Hand-over after the visit to the water laboratory group.

The customer is an instrument house that sells to municipal and river-water laboratories from its catalogue, under several labels. It wants a benchtop permanganate index analyser with a built-in three-axis cup handler, so that one technician can load it and leave. It expects 200 a year.

The method is GB/T 11892. Each cup gets 100 mL of sample, 5 mL of acid and 10 mL of permanganate, and stands 30 minutes in boiling water whose level is above the liquid in the cup. Then come 10 mL of oxalate and a titration to faint pink at about 80 °C. Sample portions must also be metered from cup to cup, and whatever dips must be rinsed.

- Cups are given: borosilicate, 52 mm across, 105 mm high, 190 mL, with a small bead at the rim.
- At least 48 cups loaded at once, and all finished within six hours.
- Rated handling load 0.5 kg.
- Bench space, with knobs and rear fittings: 1,100 mm wide, 800 mm deep, 600 mm high.
- At most 80 kg dry, for the benches and for installation.
- 230 V, 10 A socket; rated power 1,950 W.
- Steam, acid drips and permanganate stains are daily life. Steam goes to the laboratory's extract.
- Cups are changed during a run, so hands come near moving parts. No hand may be hurt.
- A bath that runs dry must switch off by itself, whatever the software does.
- Parts and labour should stay below 5,500 euros.

The maker has a general instrument works with machining, sheet metal, welding, painting, plastics and electronics assembly. It buys from the usual foundries, moulders, extruders, glass and rubber firms, printing bureaus and catalogue houses.

The designer's answer:

**Six hours, 48 cups**

A filled bath takes 12 minutes to heat and the first cup 30 to boil, so 48 cups in six hours is one every (360 - 42) / 48 = 6.6 minutes. Four bath places would release one only every 7.5. I take six, two by three, which can release a cup every 5 minutes. One heated titration place then has to keep pace.

For storage I choose three sliding racks of 18, 54 cups in all, at a pitch of 62 by 65 mm. Each rack takes 198 mm of width. With the electrics on the left and the bath on the right, the housing is 950 mm wide. A fourth rack would make it 1,148 mm, over the limit. One large tray would hold as many cups, but nobody could change part of the load during a run.

**An arm that leaves the front free**

A gantry with a front rail is stiffer, but its front support stands where the racks come out. I hang a cantilever arm from rails inside the rear wall. The gripper needs 705 mm of travel across, 423 mm in depth and 152 mm in height.

The worst case is the head at the front with 0.5 kg. I estimate head and load at 3.4 kg, 560 mm ahead of the rail face, and arm and carriage at 6 kg, 300 mm ahead. That makes 19 + 18, about 37 N m. Two 15 mm profile rails 125 mm apart turn it into 37 / 0.125 = 300 N a rail, or 150 N a block, which is little for this size.

The arm is a 30 x 60 mm aluminium extrusion with I of about 428,000 mm⁴. Under 33 N at 522 mm it bends 33 x 522³ / (3 x 69,000 x 428,000) = 0.05 mm. An error of angle at the root counts for more. Pins stop the flange from rolling but not from tilting, so the arm is levelled before the post ties are tightened. The three posts behind the rails are tied at the top to the housing, which takes much of the moment off the base plate. A cup has 1 mm of play all round in its 54 mm hole.

A vertical ram through the arm would rise 152 mm above it, to about 697 mm. I use a slide beside the arm instead, and a carried cup rises into the head's open-bottomed cover. It passes 22 mm above the knobs of lids that lie on cups, and the arm's top stays at 545 mm.

**Drives and grip**

X has a 1.2 N m closed-loop stepper on a pulley of 60 mm a turn: 1.2 / 0.00955 = 126 N at standstill. I count on 110 N peak, and 80 N at 250 mm/s. Moving 9.4 kg at 2 m/s² takes 19 N plus friction. Y has 0.5 N m at 40 mm a turn, and I rate it at 45 N. Belts suit these long, light travels. Both pulleys get a second bearing beyond the belt, to spare the motor's own.

Z has a screw of 8 mm lead. Its lead angle is about 20 degrees, so it can run back under load, and a power-off brake sits on the motor. Slide, gripper and load weigh about 13 N against 80 N rated. The two dosing axes use the same motor mount, nut slide and 12 mm rail, which makes three sets of common parts from one design.

The gripper is bought, with 20 N and its own brake. Each finger has two rubber pads at right angles, so a pad presses with 14 N and four with 57 N. Half a kilogram then needs a friction of only 0.09. At 400 fingers a year, sintered nylon gives the prongs without a mould.

**Boiling water**

With 115 mL and a stir bar, the liquid in a cup stands at about 160 mm from the bench. At the boil it swells by 4%, to about 162 mm. A weir at 172 mm sets the bath's level, and the water pump feeds a small surplus over it. A float valve would do the same with a moving part in scale and steam. With the weir at 165 mm, lifting one of six cups out would lower the water by about 7.5 mm, some 4.5 mm below the liquid in the others, for up to two minutes. From 172 mm it falls by 8.3 mm and still stands at 163.7 mm.

That height leaves the steam 6 mm under the heating plate. The controller therefore lowers cups into the bath at 10 mm/s, though Z can do 60. The 21 mL/s they displace then run off about 3 mm deep over the 64 mm weir, and not up through the plate. The 76 mm under water take 8 s that way, which is little in 5 minutes a cup.

The power limit settles the heater: 1,950 W less 350 W for the 24 V supply and 100 W for the titration block leaves 1,500 W. The bath holds 134 x 231 x 105.5 mm, about 3.3 L, which boils after 3.27 x 4,190 x 80 / 1,500 = 730 s, some 12 minutes without losses. At full power it makes 1.1 L/s of steam, and a 2 L/s blower takes that to the extract.

The bath is welded from 316 sheet, with 1.5 mm walls and a 6 mm back that can be tapped for its fittings. Only a sponge collar joins its hot rim to the painted deck. The level switch breaks the heater relay's input directly, and a manual-reset cut-out sits on the element.

**Reagents away from the samples**

Nozzles on the main arm would carry permanganate over open cups. I give them a small two-axis arm behind a comb-shaped window. It serves metering place, titration place and rinse well only. The sample probe has its own lift behind the gripper.

Syringe pumps meter permanganate, oxalate and sample; peristaltic pumps move acid, water and waste. Nozzle holder and rinse well are PTFE, and the reagent tubes are FEP. At the titration place a camera looks through the cup at a white lamp. A glass liner in each pocket keeps a broken cup off heater and motor.

**Making 200 a year**

The cost aim and the volume rule out moulds for the housing. It is 5052 aluminium sheet, laser-cut, bent or rolled, welded and powder-coated as one. Such a weldment can be 2 mm out, so forked lugs find pins in the base plate, and M4 screws with large washers sit in 8 mm holes. Precision stays in the 8 mm base plate, the beam plate behind the rails and the milled carriages. In steel the base plate would weigh 32 kg instead of 11, and that alone would take my 60 kg estimate past 80 kg.

**Cables and assembly**

Eight cables and tubes go to the arm through a 10 x 35 mm chain in the wall; five go on to the head through a 10 x 20 mm one. Mains runs to the heaters in sheathed cables, for most of the way in a duct under the deck, above the water hoses.

On the base plate go dosing slides, pumps, electrics and the finished X axis, then the housing from above. Bath, titration station, arm, head, covers and racks follow. For service the bath lifts out through the deck, the station comes out forward through the rack bay, and pump tubes are reached through a rear window.

**Check**

- Capacity: met, 54 cups.
- Six hours: the bath allows it, at 5 minutes a cup: 42 + 47 x 5 = 277 minutes, before handling; titration time is to be tested.
- Load of 0.5 kg: X rails, arm, Z drive and grip hold it by calculation; the other rails, and the grip on wet glass, are to be tested.
- Size: met, 971 x 709 x 545 mm with stop button and rear fittings, but without a hood.
- Mass: estimated at 60 kg, though a sum of the pieces comes nearer 69. Either is below 80, but the hood comes on top; to be weighed with it.
- Power: met, 1,950 W or 8.5 A. The 24 V loads take 288 W at most, which leaves 62 W of the 350 W for the supply's losses.
- Water above the liquid: met by calculation with the bath full, by about 10 mm. The 1.7 mm just after a cup is lifted out aren't sure: the welded weir may be 1 mm out, and the bench may slope. The weir's height over the grid needs a closer tolerance, and the slope a limit. Extraction through the 6 mm that the weir leaves under the heating plate has to be tested.
- 80 °C at titration: to be tested.
- Metering from cup to cup, rinsing and steam extraction: provided for; to be tested.
- Acid drips and permanganate stains: not shown. A drip tray lies under the pumps, but paint, anodising and the steel rails have to be tried with both, and in steam.
- Dry bath: switched off in hardware; to be tested.
- Hands: not met while the arm is open, and to be tested with a hood. This is the weakest spot. The arm is open, and at the left end its lip comes within 6 mm of the housing. I rely on the drivers, which hold X and Y to 25 mm/s and 40 N over the last 30 mm. Elsewhere X can push with 110 N, and Z can press down with 120 N. An interlocked hood would be safer, but it would stop the run at every rack change. It has to come before release all the same, over the arm's whole reach, and unlock only when the axes are without power and no cup is due out of the bath, which must boil on with its pump and blower running; 5 minutes a cup against 6.6 leave time for the pause, if titration is as quick. The one contactor now cuts axes, heaters and pumps together, so the axes need their own. Over the bath the hood must stay shut, as the heating plate is near 100 °C. Its fit into the 55 mm of height and 91 mm of depth still free, its mass and its price have to be worked out.
- Cost: not costed, so the 5,500 euros are open until parts and labour are priced. Common slide parts, mould-free sheet metal and catalogue drives serve it.

The model still lacks the hood.

One more trade-off: the probe sits 44.5 mm behind the gripper and can't reach the front row, so the gripper brings those cups to the metering place. In the left column it can only dip 4.5 mm or more to the right of a cup's centre.

design.py (build123d, millimetres) builds the pieces and their assembly, and ends with product, the parts list, where each made piece names the folder of its shop programs. Its other words: bodies: what moves as one, the first standing still; joins: how the copies of a body hold; joints: a tree, each at 0 in the pose drawn; loose: taken away before the rest moves; couples: gears, screws, belts and cables; cables: drawn only; order: each copy with the way it comes from, and how far; show: about six seconds of the product at work; slings: cloth or cord fast to two bodies; bends: pressed aside as the other moves; carries: the load of its use; yearly: how many are made in a year; spec: the ratings, loads, sizes and flows of such a product; turn: leaves its place by turning; drives: what moves each axis; tools: tool points with their payload; unit: two parts of one bought reducer or screw; tolerances: datums, sizes and fits that matter, by piece. Part 1 of 5:

FILE: design.py
"""Permanganate index analyzer: a three-axis cup handler over three racks, a boiling bath and a titration station."""

import math
from collections import defaultdict
from contextlib import contextmanager

from build123d import *

# Datum: the housing's front left corner, on the bench. Pieces of the arm count x from the arm's left side,
# pieces of the head also count y from the gripper's axis, and pieces that are used twice have an origin of their own.

UP, DOWN, LEFT, RIGHT, FRONT, BACK = (0, 0, 1), (0, 0, -1), (-1, 0, 0), (1, 0, 0), (0, -1, 0), (0, 1, 0)


def grid(us, vs):
    return [(u, v) for u in us for v in vs]


def pair(middle, apart):
    return middle - apart / 2, middle + apart / 2


def row(first, pitch, count):
    return [first + pitch * k for k in range(count)]


def ring(radius, angles):
    return [(radius * math.cos(math.radians(a)), radius * math.sin(math.radians(a))) for a in angles]


def wider(span, by):
    return span[0] - by, span[1] + by


def around(centres, pattern):
    return [(a + u, b + v) for a, b in centres for u, v in pattern]


# ---- Standard faces
PITCH = {2.5: 0.45, 3: 0.5, 4: 0.7, 5: 0.8, 6: 1, 8: 1.25}
CLEAR = {2.5: 2.9, 3: 3.4, 4: 4.5, 5: 5.5, 6: 6.6}
SINK = {3: 6, 4: 8, 5: 10, 6: 11}
nema17_holes, nema17_pilot = grid(pair(0, 31), pair(0, 31)), 22  # NEMA 17
nema23_holes, nema23_pilot, nema23_flange = grid(pair(0, 47.14), pair(0, 47.14)), 38.1, 5  # NEMA 23, with plain holes of 5.1
pilot_play = 0.1
mgn15 = dict(w=15, h=10, pitch=40, end=20, top=16, under=4, block=(42, 32), holes=grid(pair(0, 20), pair(0, 25)), thread=4)  # MGN15C
mgn12 = dict(w=12, h=8, pitch=25, end=10, top=13, under=3, block=(34.7, 27), holes=grid(pair(0, 15), pair(0, 20)), thread=3.5)  # MGN12C
rail_hole, rail_sink, block_sink = 3.5, 4.5, 3.5  # MGN12 and MGN15 rails: holes of 3.5, counterbored 6 x 4.5
rail_position = 0.2  # the zone that the tapped holes under the long rails keep to; the rails are ordered with a summed pitch error of 0.25 at most
switch_holes = pair(0, 19)  # slotted optical switch
dowel_press = 0.02  # reamed under for a pressed pin, over for a slip fit
jig_position, mill_position = 0.05, 0.02  # the zones of the pin holes at the beam's root: reamed through a jig's bushes, and on the mill
diamond_land, diamond_flank = 0.5, 30  # a diamond pin bears on two narrow lands
flag_d, overrun = 4, 2  # a home flag cuts the beam at home, and stands centred in it at the stop so much further on
CLINCH = {3: 4.2, 4: 5.4}  # holes for clinch nuts and standoffs
grommet_hole = 9.5

# ---- Housing
width, depth, height = 950, 640, 533
foot_h, base_t = 46, 8
base_z = foot_h + base_t
face_t, skin_t, edge_r = 4, 2, 3  # routed faces, bent skins, and the round edge of the faces
corner_r, deck_r = 40, 35
wall_y = 520
wall_back = wall_y + face_t
shoulder_x, shoulder_z = 94, 350
ledge_x, ledge_z = 136, 200
deck_x, deck_z, bay_y = 733, 178, 405
deck_under = deck_z - face_t
deck_return = 18
slot_x, slot_z, slot_r = (18, 878), (364, 451), 10
comb_slots, comb_w, comb_z, comb_notch = (599, 679, 743), 28, (182, 263, 284), 768
feet = [(38, 50), (858, 50), (38, 565), (890, 565)]
fit_gap = 0.5  # between pieces that are cut to fit
weld_gap = 2  # between the welded housing and what it meets, ISO 13920 class A
loose_hole, washer_d = 4 + 2 * weld_gap, 14  # for the M4 screws that go into its lugs
lug_l, lug_w, lug_t, lug_hole = 24, 20, 6, 12
rear_t = 1.5
rear_y = depth - rear_t
# Lugs: the place of the hole, and the way from the wall to it
floor_lugs = [("Shoulder skin", (47, skin_t + lug_hole), BACK), ("Ledge", (ledge_x - skin_t - lug_hole, 260), LEFT),
              ("Outer cheek", (face_t + lug_hole, 506), RIGHT), ("Bay wall", (deck_x + face_t + lug_hole, 380), RIGHT),
              ("Bay wall", (deck_x + face_t + lug_hole, 45), RIGHT), ("Hood", (width - skin_t - lug_hole, 70), LEFT),
              ("Hood", (width - skin_t - lug_hole, 480), LEFT)]
fork_lugs, fork_pin = [("Hood", (800, skin_t + lug_hole), BACK), ("Hood", (width - skin_t - lug_hole, 320), LEFT), ("Ledge", (ledge_x - skin_t - lug_hole, 320), LEFT)], 6
rear_lugs = [*[((skin_t + lug_hole, z), RIGHT) for z in (90, 275, 460)], *[((width - skin_t - lug_hole, z), LEFT) for z in (210, 335, 460)],
             *[((x, height - skin_t - lug_hole), DOWN) for x in (240, 530, 740)]]
bay_lugs = [("Ledge", (ledge_x + lug_hole, 110), RIGHT), ("Deck top", (470, deck_under - lug_hole), DOWN), ("Bay wall", (deck_x - lug_hole, 145), LEFT)]
stop_button = (120, 295)  # near the front of the left side
door_y, door_z, door_r = (28, 492), (66, 326), 12  # in the left side
door_lugs = [((door_y[0] + 9, 110), BACK), ((70, door_z[1] - 9), DOWN), ((400, door_z[1] - 9), DOWN), ((430, door_z[0] + 9), UP)]
bath_door_y, bath_door_z, bath_door_r = (270, 398), (70, 166), 8  # in the bay wall, beside the bath's fittings
bath_door_lugs = [((bath_door_y[0] + 9, 100), BACK), ((bath_door_y[1] - 9, 146), FRONT)]
door_stud, cheek_stud, rear_stud, port_stud, bay_stud, bath_door_stud = (478, 200), (508, 150), (74, 160), (76, 123), (200, 110), (320, 90)  # earth studs
leak_drains = [(170, 506), (280, 450), (838, 440)]
fans, fan_holes = grid((105, 790), [230]), grid(pair(0, 50), pair(0, 50))
hatch_x, hatch_z, hatch_lap = (170, 420), (150, 285), 14  # the window behind syringes and pumps
hatch_screws = grid((hatch_x[0] - 8, hatch_x[1] + 8), hatch_z)

# ---- Racks and cups
rack_w, rack_l, rack_h, rack_t = 196, 400, 113, 1.5
rack_xs = row((ledge_x + deck_x) / 2 - 198, 198, 3)
strip_t, strip_w, guide_w, rib_w, rib_h, rib_start = 5, 10, 46, 10, 3, 45
strip_ys, strip_end = (15, rack_l - 40), rack_l - 20  # a slide strip's screws, and its end ahead of the station's foot
rub_t, rub_h = 0.5, 12
outer_strip_xs = wider((ledge_x, deck_x), -rub_t - weld_gap - fit_gap - strip_w / 2)  # clear of the welded housing
inner_strip_xs = [x + side * (rack_w + 2 - strip_w) / 2 for x in rack_xs for side in (-1, 1)][1:-1]
strip_xs = sorted([*outer_strip_xs, *inner_strip_xs])
guide_holes = [(-14, strip_ys[0]), (14, strip_ys[1])]
rack_z = base_z + strip_t
catch_w, catch_t, catch_h, catch_slope = 9, 0.5, 1.5, 20  # a leaf spring, whose flat hump rises into the rack's floor
catch_ys, catch_y, catch_screw = (7, 40), 14, 35.5  # its ends, its crest and its screw
catch_run = 1 / math.tan(math.radians(catch_slope))
floor_windows, floor_window = grid([x + side for x in rack_xs for side in pair(0, 112)], [230]), (54, 280)
hand_slot, hand_slot_z = (113, 26), 70
cup_d, cup_h, cup_wall, cup_bead, cup_hole, cup_z = 52, 105, 1.5, 1, 54, 96
cup_pitch = 62
cup_places = grid(row(-cup_pitch, cup_pitch, 3), row(37.5, 65, 6))
first_cup = (rack_xs[1] + cup_places[1][0], cup_places[1][1])

# ---- Bath and lids
lid_places = grid(pair(838, 72), row(112, 72, 3))
lid_d, lid_t, lid_boss, knob_d, knob_neck = 68, 3, (44, 1.5), 16, 8
lid_spigots, lid_steps = (cup_hole - 2, cup_d - 2 * cup_wall - 2), (5, 1.5)
hot_x, hot_y, hot_t = (760, 916), (70, 360), 2
hot_r, hot_screws = 3, grid((hot_x[0] + 4.5, hot_x[1] - 4.5), (hot_y[0] + 5, 220, hot_y[1] - 5))
hot_gap, collar_w, collar_t = 3, 4, 6  # a sponge collar is all that joins the hot bath to the deck
bath_x, bath_y, bath_floor, bath_t, bath_end_t = (771, 905), (81, 312), 66.5, 1.5, 6  # inside sizes
rim_t, rim_r, gasket_t, sponge_t, jacket_t = 3, 1, 2, 3, 6
rim_z = deck_z - gasket_t - rim_t
rim_windows, jacket_z = (bath_y, (321, 351)), (bath_floor + 3, rim_z - 3)  # over the water, and over the fittings
bath_mid = sum(bath_x) / 2
bath_bar_ys, bath_bar_holes, bath_bar_edges, bath_bar_t, bath_spacer = (120, 327), (778, 858), (-24, 14), 5, 6
# The weir sets the water's level. The level switch guards the heater, and stays wet while a cup is lifted out
bath_ports = {"heater": (826, 82, 24, 1.5), "probe": (826, 134, 8, 1), "fill": (840, 155, 10, 1), "drain": (794, 75, 10, 1), "level": (812, 150, 10, 1),
              "overflow": (885, 105, 16, 1.5), "steam": (885, 154, 24, 1.5)}  # x, z, thread, pitch
weir_x, weir_y, water_z = 864, 289, 172
grid_play = 2
limiter_at, limiter_l, heater_socket = 8.9, 150, 46  # the cut-out's stem, along the element; room for the heater's socket spanner
heater_plug, sensor_plug = dict(d=18, length=42, thread=12, deep=9), dict(d=10, length=30, thread=8, deep=7)  # M12 and M8, IEC 61076-2
heater_plug_at, sensor_plug_at = 27, 9

# ---- Titration station, under the deck behind the racks
station_y = 455
pocket_xs = comb_slots[:2]  # sample metering, and the heated titration place
liner_wall, liner_top, liner_hole = 1.5, deck_z + 4, 64  # a glass liner stands in each pocket, and rises through a seal in the deck
liner_d, liner_z = cup_hole + 2 * liner_wall, cup_z - liner_wall
pocket_d, pocket_bore, pocket_floor, pocket_top, sight_z = 76, liner_d + 0.5, 2.5, 162, 122
pocket_z = liner_z - pocket_floor
pocket_screws, (heater_bore, probe_bore, pocket_earth) = (ring(33.5, row(first, 120, 3)) for first in (90, 30))
cut_out_seat, pocket_turn = (pocket_d / 2 - 1.5, 0, 20), 60  # the pocket is turned so that its cut-out looks back, away from the rinse well
# The heated pocket is a small water bath: its liner is bedded in clear silicone grease, and the sample probe empties it and fills it with 12 mL of water,
# which stands 67 high round the cup. 2.5 W/K then join block and sample: it settles with a time constant of 4 min, and 83 C in the block hold it at 80.
# The thermometer on the dosing arm reads the sample itself, and sets the block's temperature.
stand_h, stand_t, camera_y = 25, 2, 520
stand_z = base_z + stand_h
stand_legs, stand_leg_w, stand_y = (567, 711), 20, (409, 494)
stand_feet = grid(stand_legs, [bay_y - 12])  # screwed down from the rack bay
camera_holes = pair(0, 26)
stir_z, stir_rotor, stir_magnets = stand_z + stand_t + 1, (30, 8, 5), pair(0, 18)

# ---- Rinse well: water rises through a tube under the deck, spills into the basin and runs off by gravity
well_at, well_size, well_foot = (745, 454), (40, 44, 32), (46, 52, 2)
well_z, well_gasket_t, well_screws = deck_z + 1, 1.5, [(-14, 16), (14, -16)]
basin, wash_at, spill_at = (34, 38, 8), (comb_slots[2] - well_at[0], station_y - well_at[1]), (12, 13)
wash_d, wash_bore, wash_l, wash_floor = 22, 12, 84, 10  # it washes 97 of the probe, of which the fullest cup wets 87
wash_thread, wash_pitch, wash_spigot, wash_relief = 18, 1, 10, (16.6, 2)
tee_barbs = (10, 18)  # rinse water and drain, under the tube

# ---- X axis, inside the rear wall
post_xs, post_w, post_y = (49, 450, 866), 20, (606, 636)
post_feet, post_dowels = grid(post_xs, pair(sum(post_y) / 2, 17)), grid(post_xs[::2], [sum(post_y) / 2])
tie_y, tie_reach, tie_screw = 610, 20, (626, 487)  # an angle ties the top of each post to a lug under the hood
tie_lugs = [(x + post_w / 2 + tie_reach, height - skin_t - lug_hole) for x in post_xs]
beam_x, beam_y, beam_z = (8, width - 8), (596, post_y[0]), (298, 495)
post_screws = grid(post_xs, (312, 480))
x_rail_zs, x_rail_start, x_rail_l = (340, 465), 22, 840
x_stops = [(x, x_rail_zs[0] - 12.5) for x in (23, 848)]
x_flag = (60, 311)
backing_x, backing_z, backing_t = (10, 915), (350, 455), 1
clamp_w, clamp_t, clamp_zs = 21, 1.5, (361, 433)
clamp_xs = pair(width / 2, 880 - clamp_w)
x_plate_z = (485, 493)
x_belt = dict(teeth=20, pitch=3, d=18.4, t=1.2, tooth=1.2, w=15)  # HTD 3M; t is the back, without the teeth
belt_pinch = 0.1  # a clamp squeezes the belt's back by so much
x_belt_z, x_idler_x, x_motor_x = 503, 40, 910
x_idler_screws, x_motor_screws, tension = (31, 69), pair(x_motor_x, 24), 6
# Each belt pulley runs between its motor and a second bearing, which leaves the motor 33 N of the X belt's 110, and 19 N of the Y belt's 65
x_bearing, y_bearing, bearing_w, bearing_press = (8, 10.6, 16), (5, 6.9, 11), 5, 0.01  # 688 and 685: bore, inner ring, outside
journal_play, journal_l = 0.02, 7  # the shaft's end is ground under, for retaining compound
x_bearing_posts, x_post_l, x_shaft_l = grid([0], pair(0, 48)), 28, 42
y_bearing_posts, y_post_l, y_shaft_l = nema17_holes[:2], 24, 32
carriage_x, carriage_z, carriage_t = (12, 122), (304, 483), 10
carriage_y = beam_y[0] - mgn15["top"] - carriage_t
tab_t, tab_root = 6.5, carriage_z[1] + 7  # the carriage's tab reaches up through the belt guard
tab_y = carriage_y + carriage_t - tab_t
x_belt_y = tab_y - x_belt["d"] / 2 - x_belt["t"]
guard_x, guard_flange_x, guard_t, guard_front = (8, 878), 82, 1.5, wall_back + 2
guard_slot, guard_screws = ((87, 847), (tab_y - 2, tab_y + tab_t + 2)), grid(row(110, 245, 4), [486])
x_blocks = grid((34, 100), x_rail_zs)
x_clamp = (97, x_belt_z + x_belt["w"] / 2)
x_clamp_holes = grid(pair(0, 30), pair(0, 22))
chain_inside, x_chain_inside, chain_side, chain_h, chain_end = 20, 35, 2.5, 15, 20  # energy chains 10 x 20, and 10 x 35 for X
chain_w, x_chain_w = chain_inside + 2 * chain_side, x_chain_inside + 2 * chain_side
chain_holes = pair(0, 10)
x_chain_y, x_chain_r, x_chain_fixed, x_chain_loop, x_chain_moving = 547, 33, 458, 752, 96
x_tray_x, x_tray_t, x_tray_notch = (6, width - 6), 2, (26, 48)
x_tray_screws = (90, 490, 900)
x_motor_leads = pair(x_motor_x, 14)  # the cables of motor and encoder rise through the tray here
x_chain_z = beam_z[0] + chain_h / 2
x_shelf_z, x_shelf_t = x_chain_z + 2 * x_chain_r - chain_h / 2, 1.5
x_shelf_screws = [(x, x_shelf_z + 20) for x in pair(x_chain_moving + chain_end / 2, 12)]

# ---- Arm
arm_x = 546
arm_w, arm_y, arm_z, arm_r = 138, (-50, 512), (365, 545), 10
lip_x, lip_z, lip_r = 84, 337, 3
nose_t, nose_face, nose_rim, nose_r, nose_w = 10, 3, 6, 8, 130
boom_x, boom_z, boom_w, boom_h, boom_front = 50, 407, 30, 60, -38
boom_left, boom_right = pair(boom_x, boom_w)
boom_under, boom_top = pair(boom_z, boom_h)
boom_ports = [(boom_x, z) for z in pair(boom_z, 40)]
root_t = 12
root_y = carriage_y - root_t
root_screws, root_dowels = grid(pair(boom_x, 56), pair(boom_z, 54)), grid(pair(boom_x, 56), [boom_z])
boom_dowels = [(boom_x + 9 * side, boom_z + 26.5 * side) for side in (-1, 1)]
y_rail_start, y_rail_l = -15, 520
y_stops = [(y, boom_z - 12.5) for y in (-15, 510)]
y_belt = dict(teeth=20, pitch=2, d=12.2, t=0.6, tooth=0.75, w=10)  # GT2
y_belt_x, y_belt_z, y_idler_y, y_motor_y, y_motor_z = 60, 449, -24, 490, 473
y_bracket_screws = [(y, boom_z) for y in pair(y_motor_y, 26)]
y_idler_t, y_idler_screws = 5, grid(pair(boom_x, 19), [-4])
y_guard_right, y_guard_top, y_guard_under, y_guard_end = boom_right + 10, 467, boom_top - 2, 460  # inside faces; its right wall runs on beside the pulley
y_guard_slot, y_guard_screws = (pair(boom_x, 8), (5, 444)), grid(row(20, 120, 4), [boom_top - 3.5])
y_lead_x, y_lead_y = boom_x - 5, 428  # the home switch's lead is taped along the beam's top, and leaves the guard at its rear end
y_bracket_back = y_motor_y + 25
cover_posts = grid(pair(boom_x, 19), row(40, 220, 3))
y_chain_x, y_chain_r, y_chain_fixed, y_chain_loop, y_chain_moving = 17, 28, 236, 186, -18
y_tray_t, y_tray_screws = 1.5, [(y, boom_z) for y in (0, 110, 220)]
curtain_x, curtain_swing, curtain_pitch, curtain_legs, curtain_t, curtain_z = 108, 28, 16.8, 24, 0.5, (lip_z, 534.5)
track_w, track_h, track_wall = 12, 7, 1.2
glider_legs = row(8, 6, 3)  # the pleats that hang on gliders
rear_curtain_x, rear_curtain_legs, glider_t = (91, 110), 25, 1.5
stay_screws = grid((527, 539), [boom_z])

# ---- Head
grip_y = 414
head_x = boom_right + mgn15["top"]  # the Y carriage's back
plate_t = 8
y_carriage_z, y_blocks = (369, 470), grid(pair(0, 48), [boom_z])
y_clamp_z = y_belt_z + y_belt["w"] / 2
y_clamp_holes = grid(pair(0, 18), pair(0, 15))
y_block_x, y_block_t, y_foot_z = y_belt_x + y_belt["d"] / 2 + y_belt["t"], 4, 429
y_foot_screws = grid(pair(0, 18), [y_foot_z])
bridge_t, bridge_screws, y_flag = 3, [(head_x + plate_t / 2, y) for y in (-40, -26)], (boom_x, -23)
y_chain_z = y_carriage_z[1] + bridge_t + chain_h / 2 - 2 * y_chain_r
z_plate_x, z_plate_w, z_plate_z = head_x + plate_t, 69, (245, 480)
z_plate_screws, z_plate_dowels = [(-28, 374), (28, 374), (-28, 457), (28, 446.5)], grid([0], (378, 442))
z_cover_t, z_cover_w, z_cover_step, z_cover_right, z_cover_z = 1.5, 108, 112, 191, (245, 530)
z_cover_screws = [(z_plate_x + plate_t / 2, z) for z in (292, 465)]
z_slide_z = 440

# ---- Screw slides: Z and both dosing axes share slide, nut, motor mount and guide. x runs from the nut away from the motor
slide_l, slide_y, slide_top = 60, (-30, 26), 45
lead, screw_at, guide_y, block_at = 8, (12, 22), -14, 15  # Tr8 x 8 (P2)
nut_holes = [(screw_at[0] + y, screw_at[1]) for y in pair(0, 16)]
tool_holes, tool_dowels = grid((35, 53), pair(0, 40)), grid([44], pair(0, 40))
side_holes = grid((12, 24), [31])  # for the tube clamp
dose_holes = grid([56], pair(0, 11))
slide_flag = (30, 21)
mount_t = 8
mount_holes = pair(screw_at[0], 16)
long_slide = dict(gap=11, rail=(-5, 195), screw=200, stops=(-8.5, 190), home=-1)  # nut to motor mount; the rail's start and length; the way to home
short_slide = dict(gap=76, rail=(-72, 120), screw=120, stops=(-73.5, 38.5), home=1)
stop_y = guide_y - 10.5

# ---- Gripper
gripper_size, gripper_z = (26, 55, 108), 372
grip_x = z_plate_x + plate_t + slide_top + gripper_size[0] / 2
jaw_h, jaw_gap, jaw_holes, pinion_d = 10, 1.8, [(0, 5), (0, 13)], 7
finger_t, finger_l, prong_w, prong_t, prong_angles, pad_t, pad_h = 6, 20, 10, 4, (45, 135), 1.5, 10
finger_z = gripper_z - jaw_h

# ---- Sample probe, on a lift of its own behind the gripper, inside the Z cover
probe_x, probe_y, probe_d, probe_l, probe_top = 163, 44.5, 3, 160, 406
lift_x, lift_y, lift_z = (170, 187), pair(probe_y, 13), (247, 419, 480)  # z: its foot, its motor, its top
lift_seat_z = 430
lift_face, lift_ear, lift_holes = 34, 3, grid([160], pair(lift_seat_z, 13))
lift_bracket_t, lift_bracket_z, lift_feet = 3, pair(lift_seat_z, 24), grid([16], pair(lift_seat_z, 13))

# ---- Dosing arm
dose_x, dose_z, dose_w, dose_t = 752, 274, 20, 4
dose_slide_y, column_y, column_z, foot_t = 604, 572, (base_z + slide_top, 265), 12
column_screws = pair(0, 44)
holder_d, holder_l, holder_tip, holder_screws, nozzles = 22, 20, (12, 7), pair(0, 15), ring(3.5, (45, 135, 225, 315))
thermometer_l, tip_l, ferrule = 60, 24, (3.5, 2)
tube_lanes, tube_clamp_at = (3.3, -3.3, -1.1, 1.1), (40, side_holes[0][1])
dose_chain_r, dose_chain_fixed, dose_chain_loop, dose_tray_z = 28, 660, 775, 120
dose_chain_y, dose_chain_z = column_y + plate_t + carriage_y - x_chain_y, dose_tray_z + chain_h / 2
dose_tray_x, dose_tray_feet = (534, 562, 790), grid([543], pair(dose_chain_y, 14))

# ---- Pumps, ports and electrics
panel_t = 2
pump_x, valve_x, pump_y, pump_top = (152, 420), (424, 548), 580, 285
pump_feet, valve_feet = grid((164, 414), [597]), grid((436, 536), [566])
syringes, syringe_holes = [(x, 68) for x in row(195, 60, 3)], grid(pair(0, 41), (44, 202))
hose_pumps, hose_pump_holes = [(368, z) for z in row(175, 42, 3)], pair(0, 46)  # acid lowest, then water and waste; each comes out through the window
hose_pump_screws = around(hose_pumps, grid(hose_pump_holes, [0]))
sample_pass = (346, x_chain_y + 15, 278)  # the sample's tube goes forward through the pump panel here, and up through the chain tray
drip_x, drip_y, drip_z, drip_floor = (170, 408), (pump_y + panel_t, 634), (66, 84), 4
drip_screws, drip_drain = grid((drip_x[0] + 5, drip_x[1] - 5), [75]), (340, 74)
manifold_at, manifold_holes = (505, 100), grid(pair(0, 62), [0])
manifold_ports = dict(zip(("water", "waste", "well fill", "well drain", "bath drain", "bath fill"), row(-27.5, 11, 6)))
port_x, port_top, port_z = (66, 439), 134, 98
port_feet = [(x, 621) for x in (72, 414)]
inlet_x, inlet_holes, usb_x, usb_holes, union_xs = 102, grid([0], pair(0, 40)), 142, grid([0], pair(0, 28)), (215, 250, 285, 372, 404, 424)
vent_x, vent_top, blower_at, overflow_at, blower_holes = (880, 944), 192, (912, 160), (912, 88), grid(pair(0, 36), pair(0, 36))
spill_outlet = (overflow_at[0], 116)  # of the rinse well
vent_feet = grid((vent_x[0] + 8, vent_x[1] - 8), [594])
earth_at, earth_holes, earth_ways = (104, 560), pair(0, 96), row(-38.5, 7, 12)
tray_x, tray_y, tray_top = 84, (30, 490), 330
tray_feet = [(100, y) for y in (60, 200, 460)]
supply_at, supply_holes, supply_ears = (152, 262), grid(pair(0, 150), pair(0, 50)), grid(pair(0, 228), pair(0, 80))
drivers, driver_holes = [(y, 122) for y in row(52, 38, 5)], grid([0], pair(0, 96))
din_at, din_holes = (314, 122), grid((-50, 82), [0])
relays, relay_holes = [(400, 112), (458, 112)], grid([0], pair(0, 47.6))
board_t, board_r, board_post = 1.6, 3, 8
loom_y, loom_z, loom_pitch, saddle_w = 506.5, 188.5, 5, 22  # the loom runs back along the tray, then right along the floor
loom_gate, loom_rise = ((loom_y - 14, wall_y), (base_z + 18, base_z + 46)), 20  # it crosses the ledge over a sill, and drops to the floor beyond a drain
duct_x, duct_y, duct_h, duct_t, duct_exit = (150, 790), (495, 519), 12, 1.5, (670, 725)  # the heaters' cables run under the deck, above all hoses
mains_ys, mains_z = pair(sum(duct_y) / 2, 12), deck_under - 6.5  # to the pocket, and to the bath
live_holes, neutral_holes = [(y + 14, 72) for y, _ in relays], grid((362, 378), [172])  # in the electrics tray
control_at, control_size = (362, 255), (150, 100)
pump_board_at, pump_board_size = (487, 225), (110, 80)
control_holes = grid(pair(0, control_size[0] - 10), pair(0, control_size[1] - 10))
pump_board_holes = grid(pair(0, pump_board_size[0] - 10), pair(0, pump_board_size[1] - 10))
control_sockets = {"24 V": (58, 42), "stop": (43, 42), "drivers": (26, 42), "gripper": (7, 42), "pumps": (-12, 42), "relays": (-30, 42), "level": (-46, 42),
                   "home X": (56, -42), "home Y": (41, -42), "home Z": (26, -42), "home dosing X": (11, -42), "home dosing Z": (-4, -42),
                   "bath probe": (-19, -42), "block probe": (-33, -42), "USB": (-51, -42), "contactor": (-68, 12), "sample probe": (-68, -10)}
pump_sockets = {"24 V": (-38, 33), "bus": (-20, 33), "syringes": (-1, 33), "valves": (18, 33), "brake": (35, 33), "lamp": (48, 12), "fans": (48, -8),
                "acid": (-36, -33), "fill": (-18, -33), "waste": (0, -33), "stirrer 1": (18, -33), "stirrer 2": (35, -33)}

x_range, y_range, z_range, jaw_range, probe_range = (-530, 175), (-378, 45), (-152, 0), (-0.8, 9.2), (-149, 0)
dose_x_range, dose_z_range, plunger_range = (comb_slots[0] - dose_x, 1), (-65, 0), (-30, 30)
x_switch = (arm_x + x_range[1] + x_flag[0] + overrun, x_flag[1])  # X homes to the right, away from the shoulder
y_switch_y = grip_y + y_range[0] + y_flag[1] - overrun  # Y homes to the front, away from the dosing arm: after the three lifts, and before X and dosing X

ARM = Pos(arm_x, 0, 0)
HEAD = Pos(arm_x, grip_y, 0)
Z_SLIDE = Plane((z_plate_x + plate_t, 0, z_slide_z), x_dir=DOWN, z_dir=RIGHT).location  # on the head
DOSE_X_SLIDE = Plane((dose_x + 44, dose_slide_y, base_z), x_dir=LEFT, z_dir=UP).location
DOSE_Z_SLIDE = Plane((0, 0, dose_z - slide_l), x_dir=UP, z_dir=FRONT).location  # on the column
COLUMN = Pos(dose_x, column_y, 0)
POCKET = Pos(0, 0, pocket_z) * Rot(0, 0, pocket_turn)  # at its station
DOSE_SHELF = Pos(x_chain_moving + chain_end / 2, plate_t + carriage_y, dose_tray_z + 2 * dose_chain_r - x_shelf_z) * Rot(0, 0, 180)  # on the column
PUMP_BOARD = Plane((pump_board_at[0], pump_y + board_post + board_t, pump_board_at[1]), x_dir=RIGHT, z_dir=FRONT).location  # behind its panel, facing forward


# ======== Features

def on_x(x, points):
    return [(x, y, z) for y, z in points]


def on_y(y, points):
    return [(x, y, z) for x, z in points]


def on_z(z, points):
    return [(x, y, z) for x, y in points]


def XY(z):
    return Plane.XY.offset(z)


def YZ(x):
    return Plane.YZ.offset(x)


def XZ(y):
    """Extrudes toward the front."""
    return Plane.XZ.offset(-y)


def facing(point, way):
    return Plane(point, z_dir=way).location


def outline(corners, mode=Mode.ADD):
    """A polygon; a third number rounds that corner."""
    ends = []
    for before, here, after in zip(corners[-1:] + corners[:-1], corners, corners[1:] + corners[:1]):
        p, r = Vector(*here[:2]), here[2] if len(here) > 2 else 0
        a, b = (Vector(*before[:2]) - p).normalized(), (Vector(*after[:2]) - p).normalized()
        half = math.radians(a.get_angle(b)) / 2
        reach = r / math.tan(half)
        ends.append((p + a * reach, p + (a + b).normalized() * (r / math.sin(half) - r) if r else None, p + b * reach))
    edges = []
    for (start, middle, end), (following, _, _) in zip(ends, ends[1:] + ends[:1]):
        if middle is not None:
            edges.append(Edge.make_three_point_arc(start, middle, end))
        if (following - end).length > 1e-6:
            edges.append(Edge.make_line(end, following))
    face = Face(Wire(edges))
    add(face if face.normal_at().Z > 0 else -face, mode=mode)


def rectangle(us, vs, r=0, mode=Mode.ADD):
    outline([(us[0], vs[0], r), (us[1], vs[0], r), (us[1], vs[1], r), (us[0], vs[1], r)], mode)


def bent(path, t, r=None):
    """The section of a bent sheet, which lies left of the path. The bends have the inside radius r (t, or a corner's third number)."""
    points = [Vector(*p[:2]) for p in path]
    ways = [(b - a).normalized() for a, b in zip(points, points[1:])]
    near, far = [], []
    for p, given, a, b in zip(points, path, ways[:1] + ways, ways + ways[-1:]):
        q = p + Vector(-a.Y - b.Y, a.X + b.X) * (t / (1 + a.dot(b)))
        turn, inside = a.cross(b).Z, given[2] if len(given) > 2 else r or t
        radii = (0, 0) if abs(turn) < 1e-9 else (inside + t, inside) if turn > 0 else (inside, inside + t)
        near.append((p.X, p.Y, radii[0]))
        far.append((q.X, q.Y, radii[1]))
    outline(near + far[::-1])


def block(xs, ys, zs, mode=Mode.ADD):
    with Locations((xs[0], ys[0], zs[0])):
        Box(xs[1] - xs[0], ys[1] - ys[0], zs[1] - zs[0], align=Align.MIN, mode=mode)


def rods(points, way, d, length, mode=Mode.ADD):
    with Locations(*[facing(p, way) for p in points]):
        Cylinder(d / 2, length, align=(Align.CENTER, Align.CENTER, Align.MIN), mode=mode)


def cones(points, way, d0, d1, length, mode=Mode.SUBTRACT):
    with Locations(*[facing(p, way) for p in points]):
        Cone(d0 / 2, d1 / 2, length, align=(Align.CENTER, Align.CENTER, Align.MIN), mode=mode)


def deeper(points, way, by):
    return [Vector(p) + Vector(way) * by for p in points]


hole_table = []  # the holes drilled so far, as a drawing's table lists them


def holes(points, way, d, length, blind=False, lead_in=0, **more):
    """Plain holes; a blind one ends in the drill's point."""
    hole_table.extend(dict(at=Vector(p), way=Vector(way), d=d, length=length, blind=blind, lead_in=lead_in, **more) for p in points)
    rods(points, way, d, length, Mode.SUBTRACT)
    if blind:
        core, deep = d - more.get("pitch", 0), length + 3 * more.get("pitch", 0)
        rods(points, way, core, deep, Mode.SUBTRACT)
        cones(deeper(points, way, deep), way, core, 0, core / 2 / math.tan(math.radians(59)))
    if lead_in:
        cones(points, way, d + 2 * lead_in, d, lead_in)


def screw_holes(points, way, size, length, sunk=0):
    holes(points, way, CLEAR[size], length)
    if sunk:
        holes(points, way, SINK[size], sunk)


def countersunk_holes(points, way, size, length):
    holes(points, way, CLEAR[size], length, lead_in=(2.24 * size - CLEAR[size]) / 2)  # ISO 10642


def tapped_holes(points, way, size, length, blind=False, pitch=None):
    holes(points, way, size, length, blind, pitch=pitch or PITCH[size])


def turned(profile):
    """Revolves (radius, z) corners about z."""
    with BuildSketch(Plane.XZ) as section:
        outline(profile)
    revolve(section.sketch, Axis.Z)


def hexagon(across_flats, z, length, mode=Mode.ADD):
    with BuildSketch(XY(z)) as section:
        RegularPolygon(across_flats / 2, 6, major_radius=False)
    extrude(section.sketch, length, mode=mode)


def rail_holes(size, start, length):
    return row(start + size["end"], size["pitch"], round((length - 2 * size["end"]) / size["pitch"]) + 1)


def slide_switch(slide):
    return slide_flag[0] + slide["home"] * overrun, slide_flag[1]


def slide_holes(frame, slide):
    """A screw slide's holes in the plate under it: tapped for rail, stops and switch, counterbored from behind for the motor mount."""
    at = lambda points, z: [(frame * Pos(x, y, z)).position for x, y in points]
    out = Plane(frame).z_dir
    tapped_holes(at(grid(rail_holes(mgn12, *slide["rail"]), [guide_y]), 0), -out, 3, plate_t)
    tapped_holes(at(grid(slide["stops"], [stop_y]) + around([slide_switch(slide)], grid([0], switch_holes)), 0), -out, 3, plate_t)
    screw_holes(at(grid([-slide["gap"] - mount_t / 2], mount_holes), -plate_t), out, 4, plate_t, sunk=4.5)


# ======== Base and housing

def make_base_plate():
    left, right, front, notch = face_t + weld_gap, width - skin_t - weld_gap, skin_t + weld_gap, wider((deck_x, deck_x + skin_t), weld_gap)
    with BuildPart() as p:
        with BuildSketch(XY(foot_h)):
            outline([(left, front), (ledge_x + weld_gap, front), (ledge_x + weld_gap, 0), (notch[0], 0), (notch[0], deck_return + 2), (notch[1] + 6, deck_return + 2),
                     (notch[1] + 6, front), (right, front, deck_r - front), (right, depth), (left, depth)])
            with Locations(*floor_windows):
                RectangleRounded(*floor_window, 12, mode=Mode.SUBTRACT)
        extrude(amount=base_t)
        tapped_holes(on_z(base_z, feet), DOWN, 8, base_t)
        tapped_holes(on_z(base_z, grid(strip_xs, strip_ys) + around(grid(rack_xs, [0]), guide_holes) + grid(rack_xs, [catch_screw])), DOWN, 3, base_t)
        tapped_holes(on_z(base_z, grid(bath_bar_holes, bath_bar_ys) + stand_feet + pump_feet + valve_feet + port_feet + vent_feet + tray_feet + dose_tray_feet
                          + around([earth_at], grid(earth_holes, [0]))), DOWN, 4, base_t)
        screw_holes(on_z(base_z, post_feet), DOWN, 6, base_t)
        holes(on_z(base_z, post_dowels), DOWN, 4 - dowel_press, base_t, lead_in=0.3, reamed=True)
        holes(on_z(base_z, [at for _, at, _ in fork_lugs]), DOWN, fork_pin - dowel_press, base_t, lead_in=0.3, reamed=True)
        holes(on_z(base_z, [at for _, at, _ in floor_lugs]), DOWN, loose_hole, base_t)
        slide_holes(DOSE_X_SLIDE, long_slide)
        holes(on_z(base_z, leak_drains), DOWN, 10, base_t)
    return p.part


def make_wall_panel():
    low, tooth, top = comb_z
    apron = beam_z[0] - 12  # inside the shoulder it shuts the electrics off from the slot
    comb = [(comb_slots[0] - comb_w / 2, top, 2), (comb_slots[0] - comb_w / 2, low, 2)]
    for a, b in zip(comb_slots, comb_slots[1:]):
        comb += [(a + comb_w / 2, low, 2), (a + comb_w / 2, tooth, 2), (b - comb_w / 2, tooth, 2), (b - comb_w / 2, low, 2)]
    comb += [(comb_slots[-1] + comb_w / 2, low, 2), (comb_slots[-1] + comb_w / 2, tooth, 2), (comb_notch, tooth, 2), (comb_notch, top, 2)]
    with BuildPart() as p:
        with BuildSketch(XZ(wall_back)):
            outline([(0, shoulder_z), (face_t, shoulder_z), (face_t, apron), (shoulder_x - face_t, apron), (shoulder_x - face_t, ledge_z - skin_t), (ledge_x - 2 * skin_t, ledge_z - skin_t),
                     (ledge_x - 2 * skin_t, deck_under), (width, deck_under), (width, height, corner_r), (0, height, corner_r)])
        extrude(amount=face_t)
        fillet([e for e in p.faces().sort_by(Axis.Y)[0].edges() if e.center().Z > shoulder_z + 1 or e.center().X > width - 1], edge_r)
        with BuildSketch(XZ(wall_back)):
            rectangle(slot_x, slot_z, slot_r)
            outline(comb)
        extrude(amount=face_t, mode=Mode.SUBTRACT)
    return p.part


def make_hood():
    """One blank: left side, top and right side of the rear wall, and on round the deck."""
    with BuildPart() as p:
        with BuildSketch(XZ(depth)):
            bent([(width, foot_h), (width, height), (0, height), (0, foot_h)], skin_t, corner_r - skin_t)
        extrude(amount=depth - wall_back)
        with BuildSketch(XY(foot_h)):
            bent([(deck_x, deck_return), (deck_x, 0), (width, 0, deck_r - skin_t), (width, wall_back)], skin_t)
        extrude(amount=deck_under - foot_h)
    return p.part


def well_window():
    """Passes the wash tube and the overflow's barb."""
    with BuildSketch() as window:
        with Locations(wash_at):
            Circle(wash_d / 2 + 0.75)
        SlotCenterPoint((Vector(wash_at) + Vector(spill_at)) / 2, spill_at, 15)
    return window.sketch


def make_deck_top():
    with BuildPart() as p:
        with BuildSketch(XY(deck_under)):
            outline([(deck_x, 0, 2 * skin_t), (width, 0, deck_r), (width, wall_y), (ledge_x, wall_y), (ledge_x, bay_y), (deck_x, bay_y, 2 * skin_t)])
        extrude(amount=face_t)
        fillet([e for e in p.faces().sort_by(Axis.Z)[-1].edges() if e.center().Y < wall_y - 1 and e.center().X > ledge_x + 1], edge_r)
        with BuildSketch(XY(deck_under)):
            rectangle(wider(hot_x, hot_gap), wider(hot_y, hot_gap), hot_r + hot_gap)  # the whole bath lifts out here
            with Locations(well_at):
                add(well_window())
        extrude(amount=face_t, mode=Mode.SUBTRACT)
        holes(on_z(deck_z, grid(pocket_xs, [station_y])), DOWN, liner_hole, face_t)
        screw_holes(on_z(deck_z, around([well_at], well_screws)), DOWN, 3, face_t)
    return p.part


def make_bay_wall():
    with BuildPart() as p:
        with BuildSketch(YZ(deck_x)):
            rectangle((deck_return, bay_y + 14), (base_z, deck_under))
            rectangle(bath_door_y, bath_door_z, bath_door_r, Mode.SUBTRACT)
        extrude(amount=face_t)
    return p.part


def make_bath_door():  # with the right rack out, a hand reaches the bath's plugs, hose clips and reset button here
    with BuildPart() as p:
        with BuildSketch(YZ(deck_x)):
            rectangle(wider(bath_door_y, -fit_gap), wider(bath_door_z, -fit_gap), bath_door_r - fit_gap)
        extrude(amount=face_t)
        countersunk_holes(on_x(deck_x, [at for at, _ in bath_door_lugs]), RIGHT, 4, face_t)
        holes(on_x(deck_x, [bath_door_stud]), RIGHT, 4, face_t)
    return p.part


def make_mains_duct():
    (front, back), under = duct_y, deck_under - duct_h
    with BuildPart() as p:
        with BuildSketch(YZ(duct_x[0])):
            bent([(front, deck_under), (front, under), (back, under), (back, deck_under)], duct_t)
        extrude(amount=duct_x[1] - duct_x[0])
        block(duct_exit, (front, front + 3 * duct_t), (under, deck_under), Mode.SUBTRACT)  # the pocket's cable leaves here
    return p.part


def make_bay_panel():  # behind the racks; the titration station comes out forward here
    with BuildPart() as p:
        with BuildSketch(XZ(bay_y + skin_t)):
            rectangle(wider((ledge_x, deck_x), -weld_gap), (base_z + stand_t + 1, deck_under - 1), 3)
        extrude(amount=skin_t)
        holes(on_y(bay_y, [at for _, at, _ in bay_lugs]), BACK, loose_hole, skin_t)
        holes(on_y(bay_y, [bay_stud]), BACK, 4, skin_t)
    return p.part


def make_outer_cheek():
    with BuildPart() as p:
        with BuildSketch(YZ(0)):
            outline([(0, foot_h), (wall_back, foot_h), (wall_back, shoulder_z), (0, shoulder_z, corner_r)])
        extrude(amount=face_t)
        fillet([e for e in p.faces().sort_by(Axis.X)[0].edges() if e.center().Z > foot_h + 1 and e.center().Y < wall_back - 1], edge_r)
        with BuildSketch(YZ(0)):
            rectangle(door_y, door_z, door_r)
        extrude(amount=face_t, mode=Mode.SUBTRACT)
        holes(on_x(0, [cheek_stud]), RIGHT, 4, face_t)
    return p.part


def make_service_door():  # flush in the left side, before breaker, supply, drivers, relays and control board
    with BuildPart() as p:
        with BuildSketch(YZ(0)):
            rectangle(wider(door_y, -fit_gap), wider(door_z, -fit_gap), door_r - fit_gap)
            with Locations(*grid(row(70, 14, 12), [125])):
                SlotOverall(70, 5, rotation=90, mode=Mode.SUBTRACT)
        extrude(amount=face_t)
        countersunk_holes(on_x(0, [at for at, _ in door_lugs]), RIGHT, 4, face_t)
        holes(on_x(0, [door_stud]), RIGHT, 4, face_t)
        holes(on_x(0, [stop_button]), RIGHT, 22.3, face_t)  # IEC 60947-5-1, 22 mm
    return p.part


def make_inner_cheek():
    with BuildPart() as p:
        with BuildSketch(YZ(shoulder_x - face_t)):
            outline([(0, ledge_z), (wall_y, ledge_z), (wall_y, shoulder_z), (0, shoulder_z, corner_r)])
        extrude(amount=face_t)
        fillet([e for e in p.faces().sort_by(Axis.X)[-1].edges() if e.center().Z > ledge_z + 1 and e.center().Y < wall_y - 1], edge_r)
    return p.part


def make_shoulder_skin():
    with BuildPart() as p:
        with BuildSketch(YZ(face_t)):
            bent([(wall_y, shoulder_z), (0, shoulder_z), (0, foot_h)], skin_t, corner_r - skin_t)
        extrude(amount=shoulder_x - 2 * face_t)
        with BuildSketch(XZ(skin_t)):
            outline([(shoulder_x - face_t, foot_h), (ledge_x, foot_h), (ledge_x, ledge_z, 2 * skin_t), (shoulder_x - face_t, ledge_z)])
        extrude(amount=skin_t)
    return p.part


def make_ledge():
    with BuildPart() as p:
        with BuildSketch(XZ(wall_y)):
            bent([(ledge_x, base_z), (ledge_x, ledge_z), (shoulder_x - face_t, ledge_z)], skin_t)
        extrude(amount=wall_y - skin_t)
        block((ledge_x - skin_t, ledge_x), *loom_gate, Mode.SUBTRACT)
        holes(on_x(ledge_x, grid(mains_ys, [mains_z])), LEFT, grommet_hole, skin_t)
    return p.part


def lug_blank():
    with BuildSketch() as blank:
        outline([(-lug_hole, -lug_l / 2), (lug_w - lug_hole, -lug_l / 2, 6), (lug_w - lug_hole, lug_l / 2, 6), (-lug_hole, lug_l / 2)])
    extrude(blank.sketch, lug_t)


def make_lug():
    with BuildPart() as p:
        lug_blank()
        tapped_holes([(0, 0, lug_t)], DOWN, 4, lug_t)
    return p.part


def make_fork_lug():  # three of them find the pins in the base plate, whatever size the housing has come out
    with BuildPart() as p:
        lug_blank()
        with BuildSketch():
            rectangle((-fork_pin / 2 - weld_gap - 0.5, lug_w), pair(0, fork_pin + 0.3), 2)
        extrude(amount=lug_t, mode=Mode.SUBTRACT)
    return p.part


def make_rear_panel():
    inset = skin_t + weld_gap
    with BuildPart() as p:
        with BuildSketch(XZ(depth)):
            outline([(inset, base_z + fit_gap), (width - inset, base_z + fit_gap), (width - inset, height - inset, corner_r - inset), (inset, height - inset, corner_r - inset)])
            rectangle((port_x[0] + 6, port_x[1] - 6), (base_z + 12, port_top - 6), 5, Mode.SUBTRACT)
            rectangle(wider(vent_x, -8), (base_z + 12, vent_top - 6), 5, Mode.SUBTRACT)
            rectangle(hatch_x, hatch_z, 8, Mode.SUBTRACT)
            with Locations(*around(fans, grid(row(-18, 6, 7), [0]))):
                SlotOverall(44, 4, rotation=90, mode=Mode.SUBTRACT)
        extrude(amount=rear_t)
        holes(on_y(depth, [at for at, _ in rear_lugs]), FRONT, loose_hole, rear_t)
        screw_holes(on_y(depth, around(fans, fan_holes)), FRONT, 4, rear_t)
        holes(on_y(depth, hatch_screws), FRONT, CLINCH[3], rear_t)
        holes(on_y(depth, [rear_stud]), FRONT, 4, rear_t)
    return p.part


def make_pump_window():  # shows bubbles and leaks, and comes off for a change of syringe or pump tube
    with BuildPart() as p:
        with BuildSketch(XZ(depth + panel_t)):
            rectangle(wider(hatch_x, hatch_lap), wider(hatch_z, hatch_lap), 8)
        extrude(amount=panel_t)
        holes(on_y(depth, hatch_screws), BACK, 4, panel_t)
    return p.part


# ======== Racks

def make_rack_shell():
    with BuildPart() as p:
        with BuildSketch(YZ(-rack_w / 2)):
            bent([(rack_l, rib_h + 1), (rack_l, rack_h), (0, rack_h), (0, 0)], rack_t)
        extrude(amount=rack_w)
        with BuildSketch(XZ(rack_l)):
            rectangle(pair(0, hand_slot[0]), pair(hand_slot_z, hand_slot[1]), 5)
        extrude(amount=rack_l, mode=Mode.SUBTRACT)
        holes(on_z(rack_h, cup_places), DOWN, cup_hole, rack_t)
    return p.part


def make_rack_tray():
    top = rack_h - rack_t
    with BuildPart() as p:
        with BuildSketch(XZ(rack_l - rack_t)):
            bent([(-rack_w / 2, top), (-rack_w / 2, 0), (rack_w / 2, 0), (rack_w / 2, top)], rack_t)
        extrude(amount=rack_l - 2 * rack_t)
        fillet(p.edges().filter_by(Axis.X).group_by(Axis.Z)[-1], rack_t)
        block(pair(0, rib_w + 0.8), (rib_start, rack_l), (0, rack_t), Mode.SUBTRACT)  # runs on the guide's rib and stops against its end
        block(pair(0, rib_w + 0.8), pair(catch_y, 2 * catch_h * catch_run + 0.2), (0, rack_t), Mode.SUBTRACT)  # for the catch
    return p.part


def make_rack_shelf():
    with BuildPart() as p:
        with BuildSketch(XY(cup_z - rack_z - rack_t)):
            rectangle(pair(0, rack_w - 2 * rack_t), (8, rack_l - 8))
        extrude(amount=rack_t)
        holes(on_z(cup_z - rack_z, cup_places), DOWN, 36, rack_t)
    return p.part


def make_slide_strip():
    with BuildPart() as p:
        block(pair(0, strip_w), (1, strip_end), (0, strip_t))
        countersunk_holes(on_z(strip_t, grid([0], strip_ys)), DOWN, 3, strip_t)
    return p.part

def make_rub_strip():
    """Keeps the outer racks off the housing's paint."""
    with BuildPart() as p:
        with BuildSketch(YZ(0)):
            rectangle((2 * skin_t, rack_l), (0, rub_h), 1)
        extrude(amount=rub_t)
    return p.part


def make_rack_guide():
    with BuildPart() as p:
        block(pair(0, guide_w), (1, rack_l), (0, strip_t))
        with BuildSketch(XY(strip_t)):  # its nose leads the rack in
            outline([(-2, rib_start), (2, rib_start), (rib_w / 2, rib_start + 12), (rib_w / 2, rack_l), (-rib_w / 2, rack_l), (-rib_w / 2, rib_start + 12)])
        extrude(amount=rib_h)
        countersunk_holes(on_z(strip_t, guide_holes), DOWN, 3, strip_t)
        block(pair(0, catch_w + 0.6), wider(catch_ys, 1), (0, strip_t), Mode.SUBTRACT)  # for the catch
    return p.part


def make_rack_catch():  # 10 N presses it down, so a full rack passes at about 16 N and stays level
    (tip, tail), crest = catch_ys, strip_t + catch_h
    with BuildPart() as p:
        with BuildSketch(YZ(-catch_w / 2)):
            bent([(tail, catch_t), (catch_y + (crest - catch_t) * catch_run, catch_t), (catch_y, crest), (tip, crest - (catch_y - tip) / catch_run)], catch_t, 4 * catch_t)
        extrude(amount=catch_w)
        screw_holes([(0, catch_screw, 0)], UP, 3, catch_t)
    return p.part


# ======== Bath

def make_heating_plate():
    with BuildPart() as p:
        with BuildSketch(XY(deck_z)):
            rectangle(hot_x, hot_y, hot_r)
        extrude(amount=hot_t)
        holes(on_z(deck_z, lid_places), UP, cup_hole, hot_t)
        screw_holes(on_z(deck_z, hot_screws), UP, 3, hot_t)
    return p.part


def make_lid():
    """The spigot's two steps centre it in the heating plate or in a cup."""
    (plate, cup), (under, step) = (d / 2 for d in lid_spigots), lid_steps
    with BuildPart() as p:
        turned([(0, -under), (cup - 1, -under), (cup, 1 - under), (cup, -step), (plate - 0.5, -step), (plate, 0.5 - step), (plate, 0), (lid_d / 2, 0), (lid_d / 2, lid_t, 1.5), (lid_boss[0] / 2, lid_t),
                (lid_boss[0] / 2, lid_t + lid_boss[1], 1), (0, lid_t + lid_boss[1])])
        countersunk_holes([(0, 0, -under)], UP, 4, under + lid_t + lid_boss[1])
    return p.part


def make_bath_tub():
    left, right, under = bath_x[0] - bath_t, bath_x[1] + bath_t, bath_floor - bath_t
    with BuildPart() as p:
        with BuildSketch(XZ(bath_y[1])):
            bent([(left, rim_z), (left, under), (right, under), (right, rim_z)], bath_t)
        extrude(amount=bath_y[1] - bath_y[0])
    return p.part


def bath_end(t):
    with BuildSketch(XZ(t)) as end:
        rectangle((bath_x[0] - bath_t, bath_x[1] + bath_t), (bath_floor - bath_t, rim_z))
    extrude(end.sketch, t)


def make_bath_front():
    with BuildPart() as p:
        bath_end(bath_t)
    return p.part


def make_bath_back():  # thick enough to be tapped for the fittings
    with BuildPart() as p:
        bath_end(bath_end_t)
        for x, z, thread, pitch in bath_ports.values():
            tapped_holes([(x, 0, z)], BACK, thread, bath_end_t, pitch=pitch)
    return p.part


def make_bath_weir():  # walls off the rear right corner: surplus water and steam pass over it to their two outlets
    with BuildPart() as p:
        with BuildSketch(XY(bath_floor)):
            bent([(weir_x, bath_y[1]), (weir_x, weir_y), (bath_x[1], weir_y)], bath_t)
        extrude(amount=water_z - bath_floor)
        fillet(p.edges().filter_by(Axis.Y).group_by(Axis.X)[-1].sort_by(Axis.Z)[0], bath_t)
    return p.part


def bath_frame(z, t):
    with BuildSketch(XY(z)) as frame:
        rectangle(hot_x, hot_y, hot_r)
        for ys in rim_windows:
            rectangle(bath_x, ys, rim_r, Mode.SUBTRACT)
    extrude(frame.sketch, t)


def make_bath_rim():
    with BuildPart() as p:
        bath_frame(rim_z, rim_t)
        tapped_holes(on_z(rim_z + rim_t, hot_screws), DOWN, 3, rim_t)
    return p.part


def make_bath_gasket():  # the heating plate squeezes it by a third
    with BuildPart() as p:
        bath_frame(rim_z + rim_t, sponge_t)
        screw_holes(on_z(rim_z + rim_t, hot_screws), UP, 3, sponge_t)
    return p.part


def make_bath_collar():  # the heat break round the rim; the deck's window squeezes it by a quarter
    with BuildPart() as p:
        with BuildSketch(XY(deck_z - collar_t)):
            rectangle(wider(hot_x, collar_w), wider(hot_y, collar_w), hot_r + collar_w)
            rectangle(hot_x, hot_y, hot_r, Mode.SUBTRACT)
        extrude(amount=collar_t)
    return p.part


def make_bath_bar():  # the front one drops over two screw heads, the rear one is screwed down through the rim's rear window
    with BuildPart() as p:
        with BuildSketch():
            rectangle(wider(bath_x, 3), bath_bar_edges, 3)
            rectangle(pair(bath_ports["heater"][0], heater_socket), (bath_y[1] + bath_end_t - 1 - bath_bar_ys[1], heater_socket), 3, Mode.SUBTRACT)
        extrude(amount=bath_bar_t)
        holes(on_z(0, grid(bath_bar_holes, [0])), UP, 7.5, bath_bar_t)
    return p.part


def make_bath_grid():  # the cups stand on it, over the heater; it ends before weir and probe, and lifts straight out
    (left, right), (front, back) = wider(bath_x, -grid_play), wider((bath_y[0], weir_y), -grid_play)
    with BuildPart() as p:
        with BuildSketch(XZ(back)):
            bent([(right, bath_floor), (right, cup_z), (left, cup_z), (left, bath_floor)], bath_t)
        extrude(amount=back - front)
        holes(on_z(cup_z, lid_places), DOWN, 32, bath_t)
        holes(on_z(cup_z, grid([bath_mid], row(112, 36, 5))), DOWN, 14, bath_t)
    return p.part


def make_bath_jacket():
    with BuildPart() as p:
        with BuildSketch(YZ(0)):
            rectangle(bath_y, jacket_z, 2)
        extrude(amount=jacket_t)
    return p.part


# ======== Titration station

def make_station_plate():
    centres, (front, back) = grid(pocket_xs, [station_y]), wider(stand_y, -stand_t)
    with BuildPart() as p:
        with BuildSketch(XY(stand_z)):
            rectangle(wider(stand_legs, stand_leg_w / 2), pair(station_y, 60))
            rectangle(wider(stand_legs, -stand_leg_w / 2 - 3), (station_y, station_y + 42))
        extrude(amount=stand_t)
        with BuildSketch(*[YZ(x - stand_leg_w / 2) for x in stand_legs]):
            bent([(stand_feet[0][1] - 8, base_z), (front, base_z), (front, stand_z), (back, stand_z), (back, base_z)], stand_t)
        extrude(amount=stand_leg_w)
        with BuildSketch(YZ(pocket_xs[1] - 19)):
            bent([(station_y + 42, stand_z), (camera_y + stand_t, stand_z), (camera_y + stand_t, sight_z + 18)], stand_t)
        extrude(amount=38)
        screw_holes(on_z(base_z, stand_feet), UP, 4, stand_t)
        screw_holes(on_z(stand_z, around(centres, nema17_holes + pocket_screws)), UP, 3, stand_t)
        holes(on_z(stand_z, centres), UP, nema17_pilot + 0.4, stand_t)
        holes(on_z(stand_z, around(centres[1:], [probe_bore])), UP, grommet_hole, stand_t)
        screw_holes(on_y(camera_y, around([(pocket_xs[1], sight_z)], grid(camera_holes, [0]))), BACK, 3, stand_t)
    return p.part


def make_cup_pocket():  # both stations have the same pocket; only the right one gets heater, cut-out, probe, earth wire, lamp and camera
    bore, top = pocket_bore / 2, pocket_top - pocket_z
    own = lambda points, z=pocket_z: [(POCKET.inverse() * Pos(*at, z)).position for at in points]
    back, = own([(0, 1)])
    with BuildPart() as p:
        turned([(0, 0), (pocket_d / 2, 0), (pocket_d / 2, top), (bore + 1, top), (bore, top - 1), (bore, pocket_floor), (0, pocket_floor)])
        tapped_holes(own(pocket_screws), UP, 3, 9, blind=True)
        tapped_holes(own([pocket_earth]), UP, 4, 8.5, blind=True)
        side = [(pocket_d / 2, *cut_out_seat[1:])]
        tapped_holes(side, LEFT, 4, 9.5)
        holes(side, LEFT, 19, pocket_d / 2 - cut_out_seat[0])
        holes(own([heater_bore]), UP, 6.1, 42, blind=True)
        holes(own([probe_bore]), UP, 4.1, 27, blind=True)
        holes(own([(0, pocket_d / 2)], sight_z), -back, 15, 12)
        holes(own([(0, -pocket_d / 2)], sight_z), back, 5.1, 12)
        holes([(0, 0, 0)], UP, 2, pocket_floor)  # lets the air out from under the greased liner
    return p.part


def make_stirrer_rotor():
    d, length, bore = stir_rotor
    with BuildPart() as p:
        turned([(0, 0), (d / 2, 0), (d / 2, length), (0, length)])
        holes([(0, 0, 0)], UP, bore, length, lead_in=0.3, reamed=True)
        holes(on_z(length, grid(stir_magnets, [0])), DOWN, 8.1, 4)
        tapped_holes([(0, d / 2, length / 2)], FRONT, 3, 13)
    return p.part


def make_rinse_well():
    (w, l, h), (foot_w, foot_l, foot_t) = well_size, well_foot
    with BuildPart() as p:
        with BuildSketch():
            RectangleRounded(foot_w, foot_l, 2)
        extrude(amount=foot_t)
        with BuildSketch():
            RectangleRounded(w, l, 2)
        extrude(amount=h)
        with BuildSketch(XY(h)):
            RectangleRounded(*basin[:2], 7)
        extrude(amount=-basin[2], mode=Mode.SUBTRACT)
        tapped_holes([(*wash_at, 0)], UP, wash_thread, wash_spigot + 2, blind=True, pitch=wash_pitch)
        tapped_holes([(*spill_at, 0)], UP, 10, 12, blind=True, pitch=1)
        holes([(*wash_at, h - basin[2])], DOWN, 14, 12)  # takes the dosing tips too
        holes([(*spill_at, 0)], UP, 8, h - basin[2])
        tapped_holes(on_z(0, well_screws), UP, 3, 9, blind=True)
    return p.part


def make_wash_tube():  # screwed into the well from below; its shoulder seals
    r, top, (neck, neck_l) = wash_thread / 2, wash_spigot, wash_relief
    with BuildPart() as p:
        turned([(0, -wash_l), (wash_d / 2, -wash_l), (wash_d / 2, 0), (neck / 2, 0), (neck / 2, neck_l), (r, neck_l), (r, top - 0.8), (r - 0.8, top), (0, top)])
        holes([(0, 0, top)], DOWN, wash_bore, top + wash_l - wash_floor, blind=True)
        tapped_holes([(0, 0, -wash_l)], UP, 6, wash_floor)
    return p.part


def make_well_gasket():  # shuts the deck's window; the well squeezes it by a third
    with BuildPart() as p:
        with BuildSketch():
            RectangleRounded(*well_foot[:2], 2)
            add(well_window(), mode=Mode.SUBTRACT)
        extrude(amount=well_gasket_t)
        screw_holes(on_z(0, well_screws), UP, 3, well_gasket_t)
    return p.part


# ======== X axis

def make_post():
    with BuildPart() as p:
        block(pair(0, post_w), post_y, (base_z, beam_z[1]))
        tapped_holes([(0, y, base_z) for x, y in post_feet[:2]], UP, 6, 20, blind=True)
        tapped_holes([(0, post_y[0], z) for x, z in post_screws[:2]], BACK, 5, 14, blind=True)
        holes([(0, post_dowels[0][1], base_z)], UP, 4 + dowel_press, 10, blind=True, lead_in=0.5, reamed=True)
        tapped_holes(on_x(post_w / 2, [tie_screw]), LEFT, 4, 10, blind=True)
    return p.part


def make_post_tie():  # screwed tight once the arm is level; the housing then takes the arm's moment off the base plate
    z = tie_lugs[0][1]
    with BuildPart() as p:
        with BuildSketch(XY(z - 14)):
            bent([(0, post_y[1]), (0, tie_y), (tie_reach + 10, tie_y)], panel_t)
        extrude(amount=22)
        block((0, panel_t), (tie_y + 6, post_y[1]), (tie_screw[1] - 14, z))
        holes([(tie_reach, tie_y, z)], BACK, loose_hole, panel_t)
        holes(on_x(0, [tie_screw]), RIGHT, loose_hole, panel_t)
    return p.part


def make_beam_plate():
    front, t = beam_y[0], beam_y[1] - beam_y[0]
    with BuildPart() as p:
        with BuildSketch(XZ(beam_y[1])):
            rectangle(beam_x, beam_z, 3)
            for a, b in zip(post_xs, post_xs[1:]):
                rectangle((a + 30, b - 30), (372, 433), 12, Mode.SUBTRACT)
            with Locations(*grid(x_idler_screws, [sum(x_plate_z) / 2])):
                SlotCenterToCenter(tension, CLEAR[4], mode=Mode.SUBTRACT)
        extrude(amount=t)
        tapped_holes(on_y(front, grid(rail_holes(mgn15, x_rail_start, x_rail_l), x_rail_zs) + x_stops + guard_screws + grid(clamp_xs, clamp_zs) + around([x_switch], grid([0], switch_holes))), BACK, 3, 6.5, blind=True)
        screw_holes(on_y(front, post_screws), BACK, 5, t, sunk=5.5)
        screw_holes(on_y(front, grid(x_motor_screws, [sum(x_plate_z) / 2])), BACK, 4, t)
        tapped_holes(on_z(beam_z[0], grid(x_tray_screws, [sum(beam_y) / 2])), UP, 4, 11, blind=True)
    return p.part


def make_slot_backing():
    with BuildPart() as p:
        block(backing_x, (beam_y[0] - backing_t, beam_y[0]), backing_z)
        screw_holes(on_y(beam_y[0], grid(clamp_xs, clamp_zs)), FRONT, 3, backing_t)
    return p.part


def make_backing_clamp():
    with BuildPart() as p:
        block(pair(0, clamp_w), (-clamp_t, 0), (clamp_zs[0] - 5, backing_z[1]))
        screw_holes(on_y(0, grid([0], clamp_zs)), FRONT, 3, clamp_t)
    return p.part
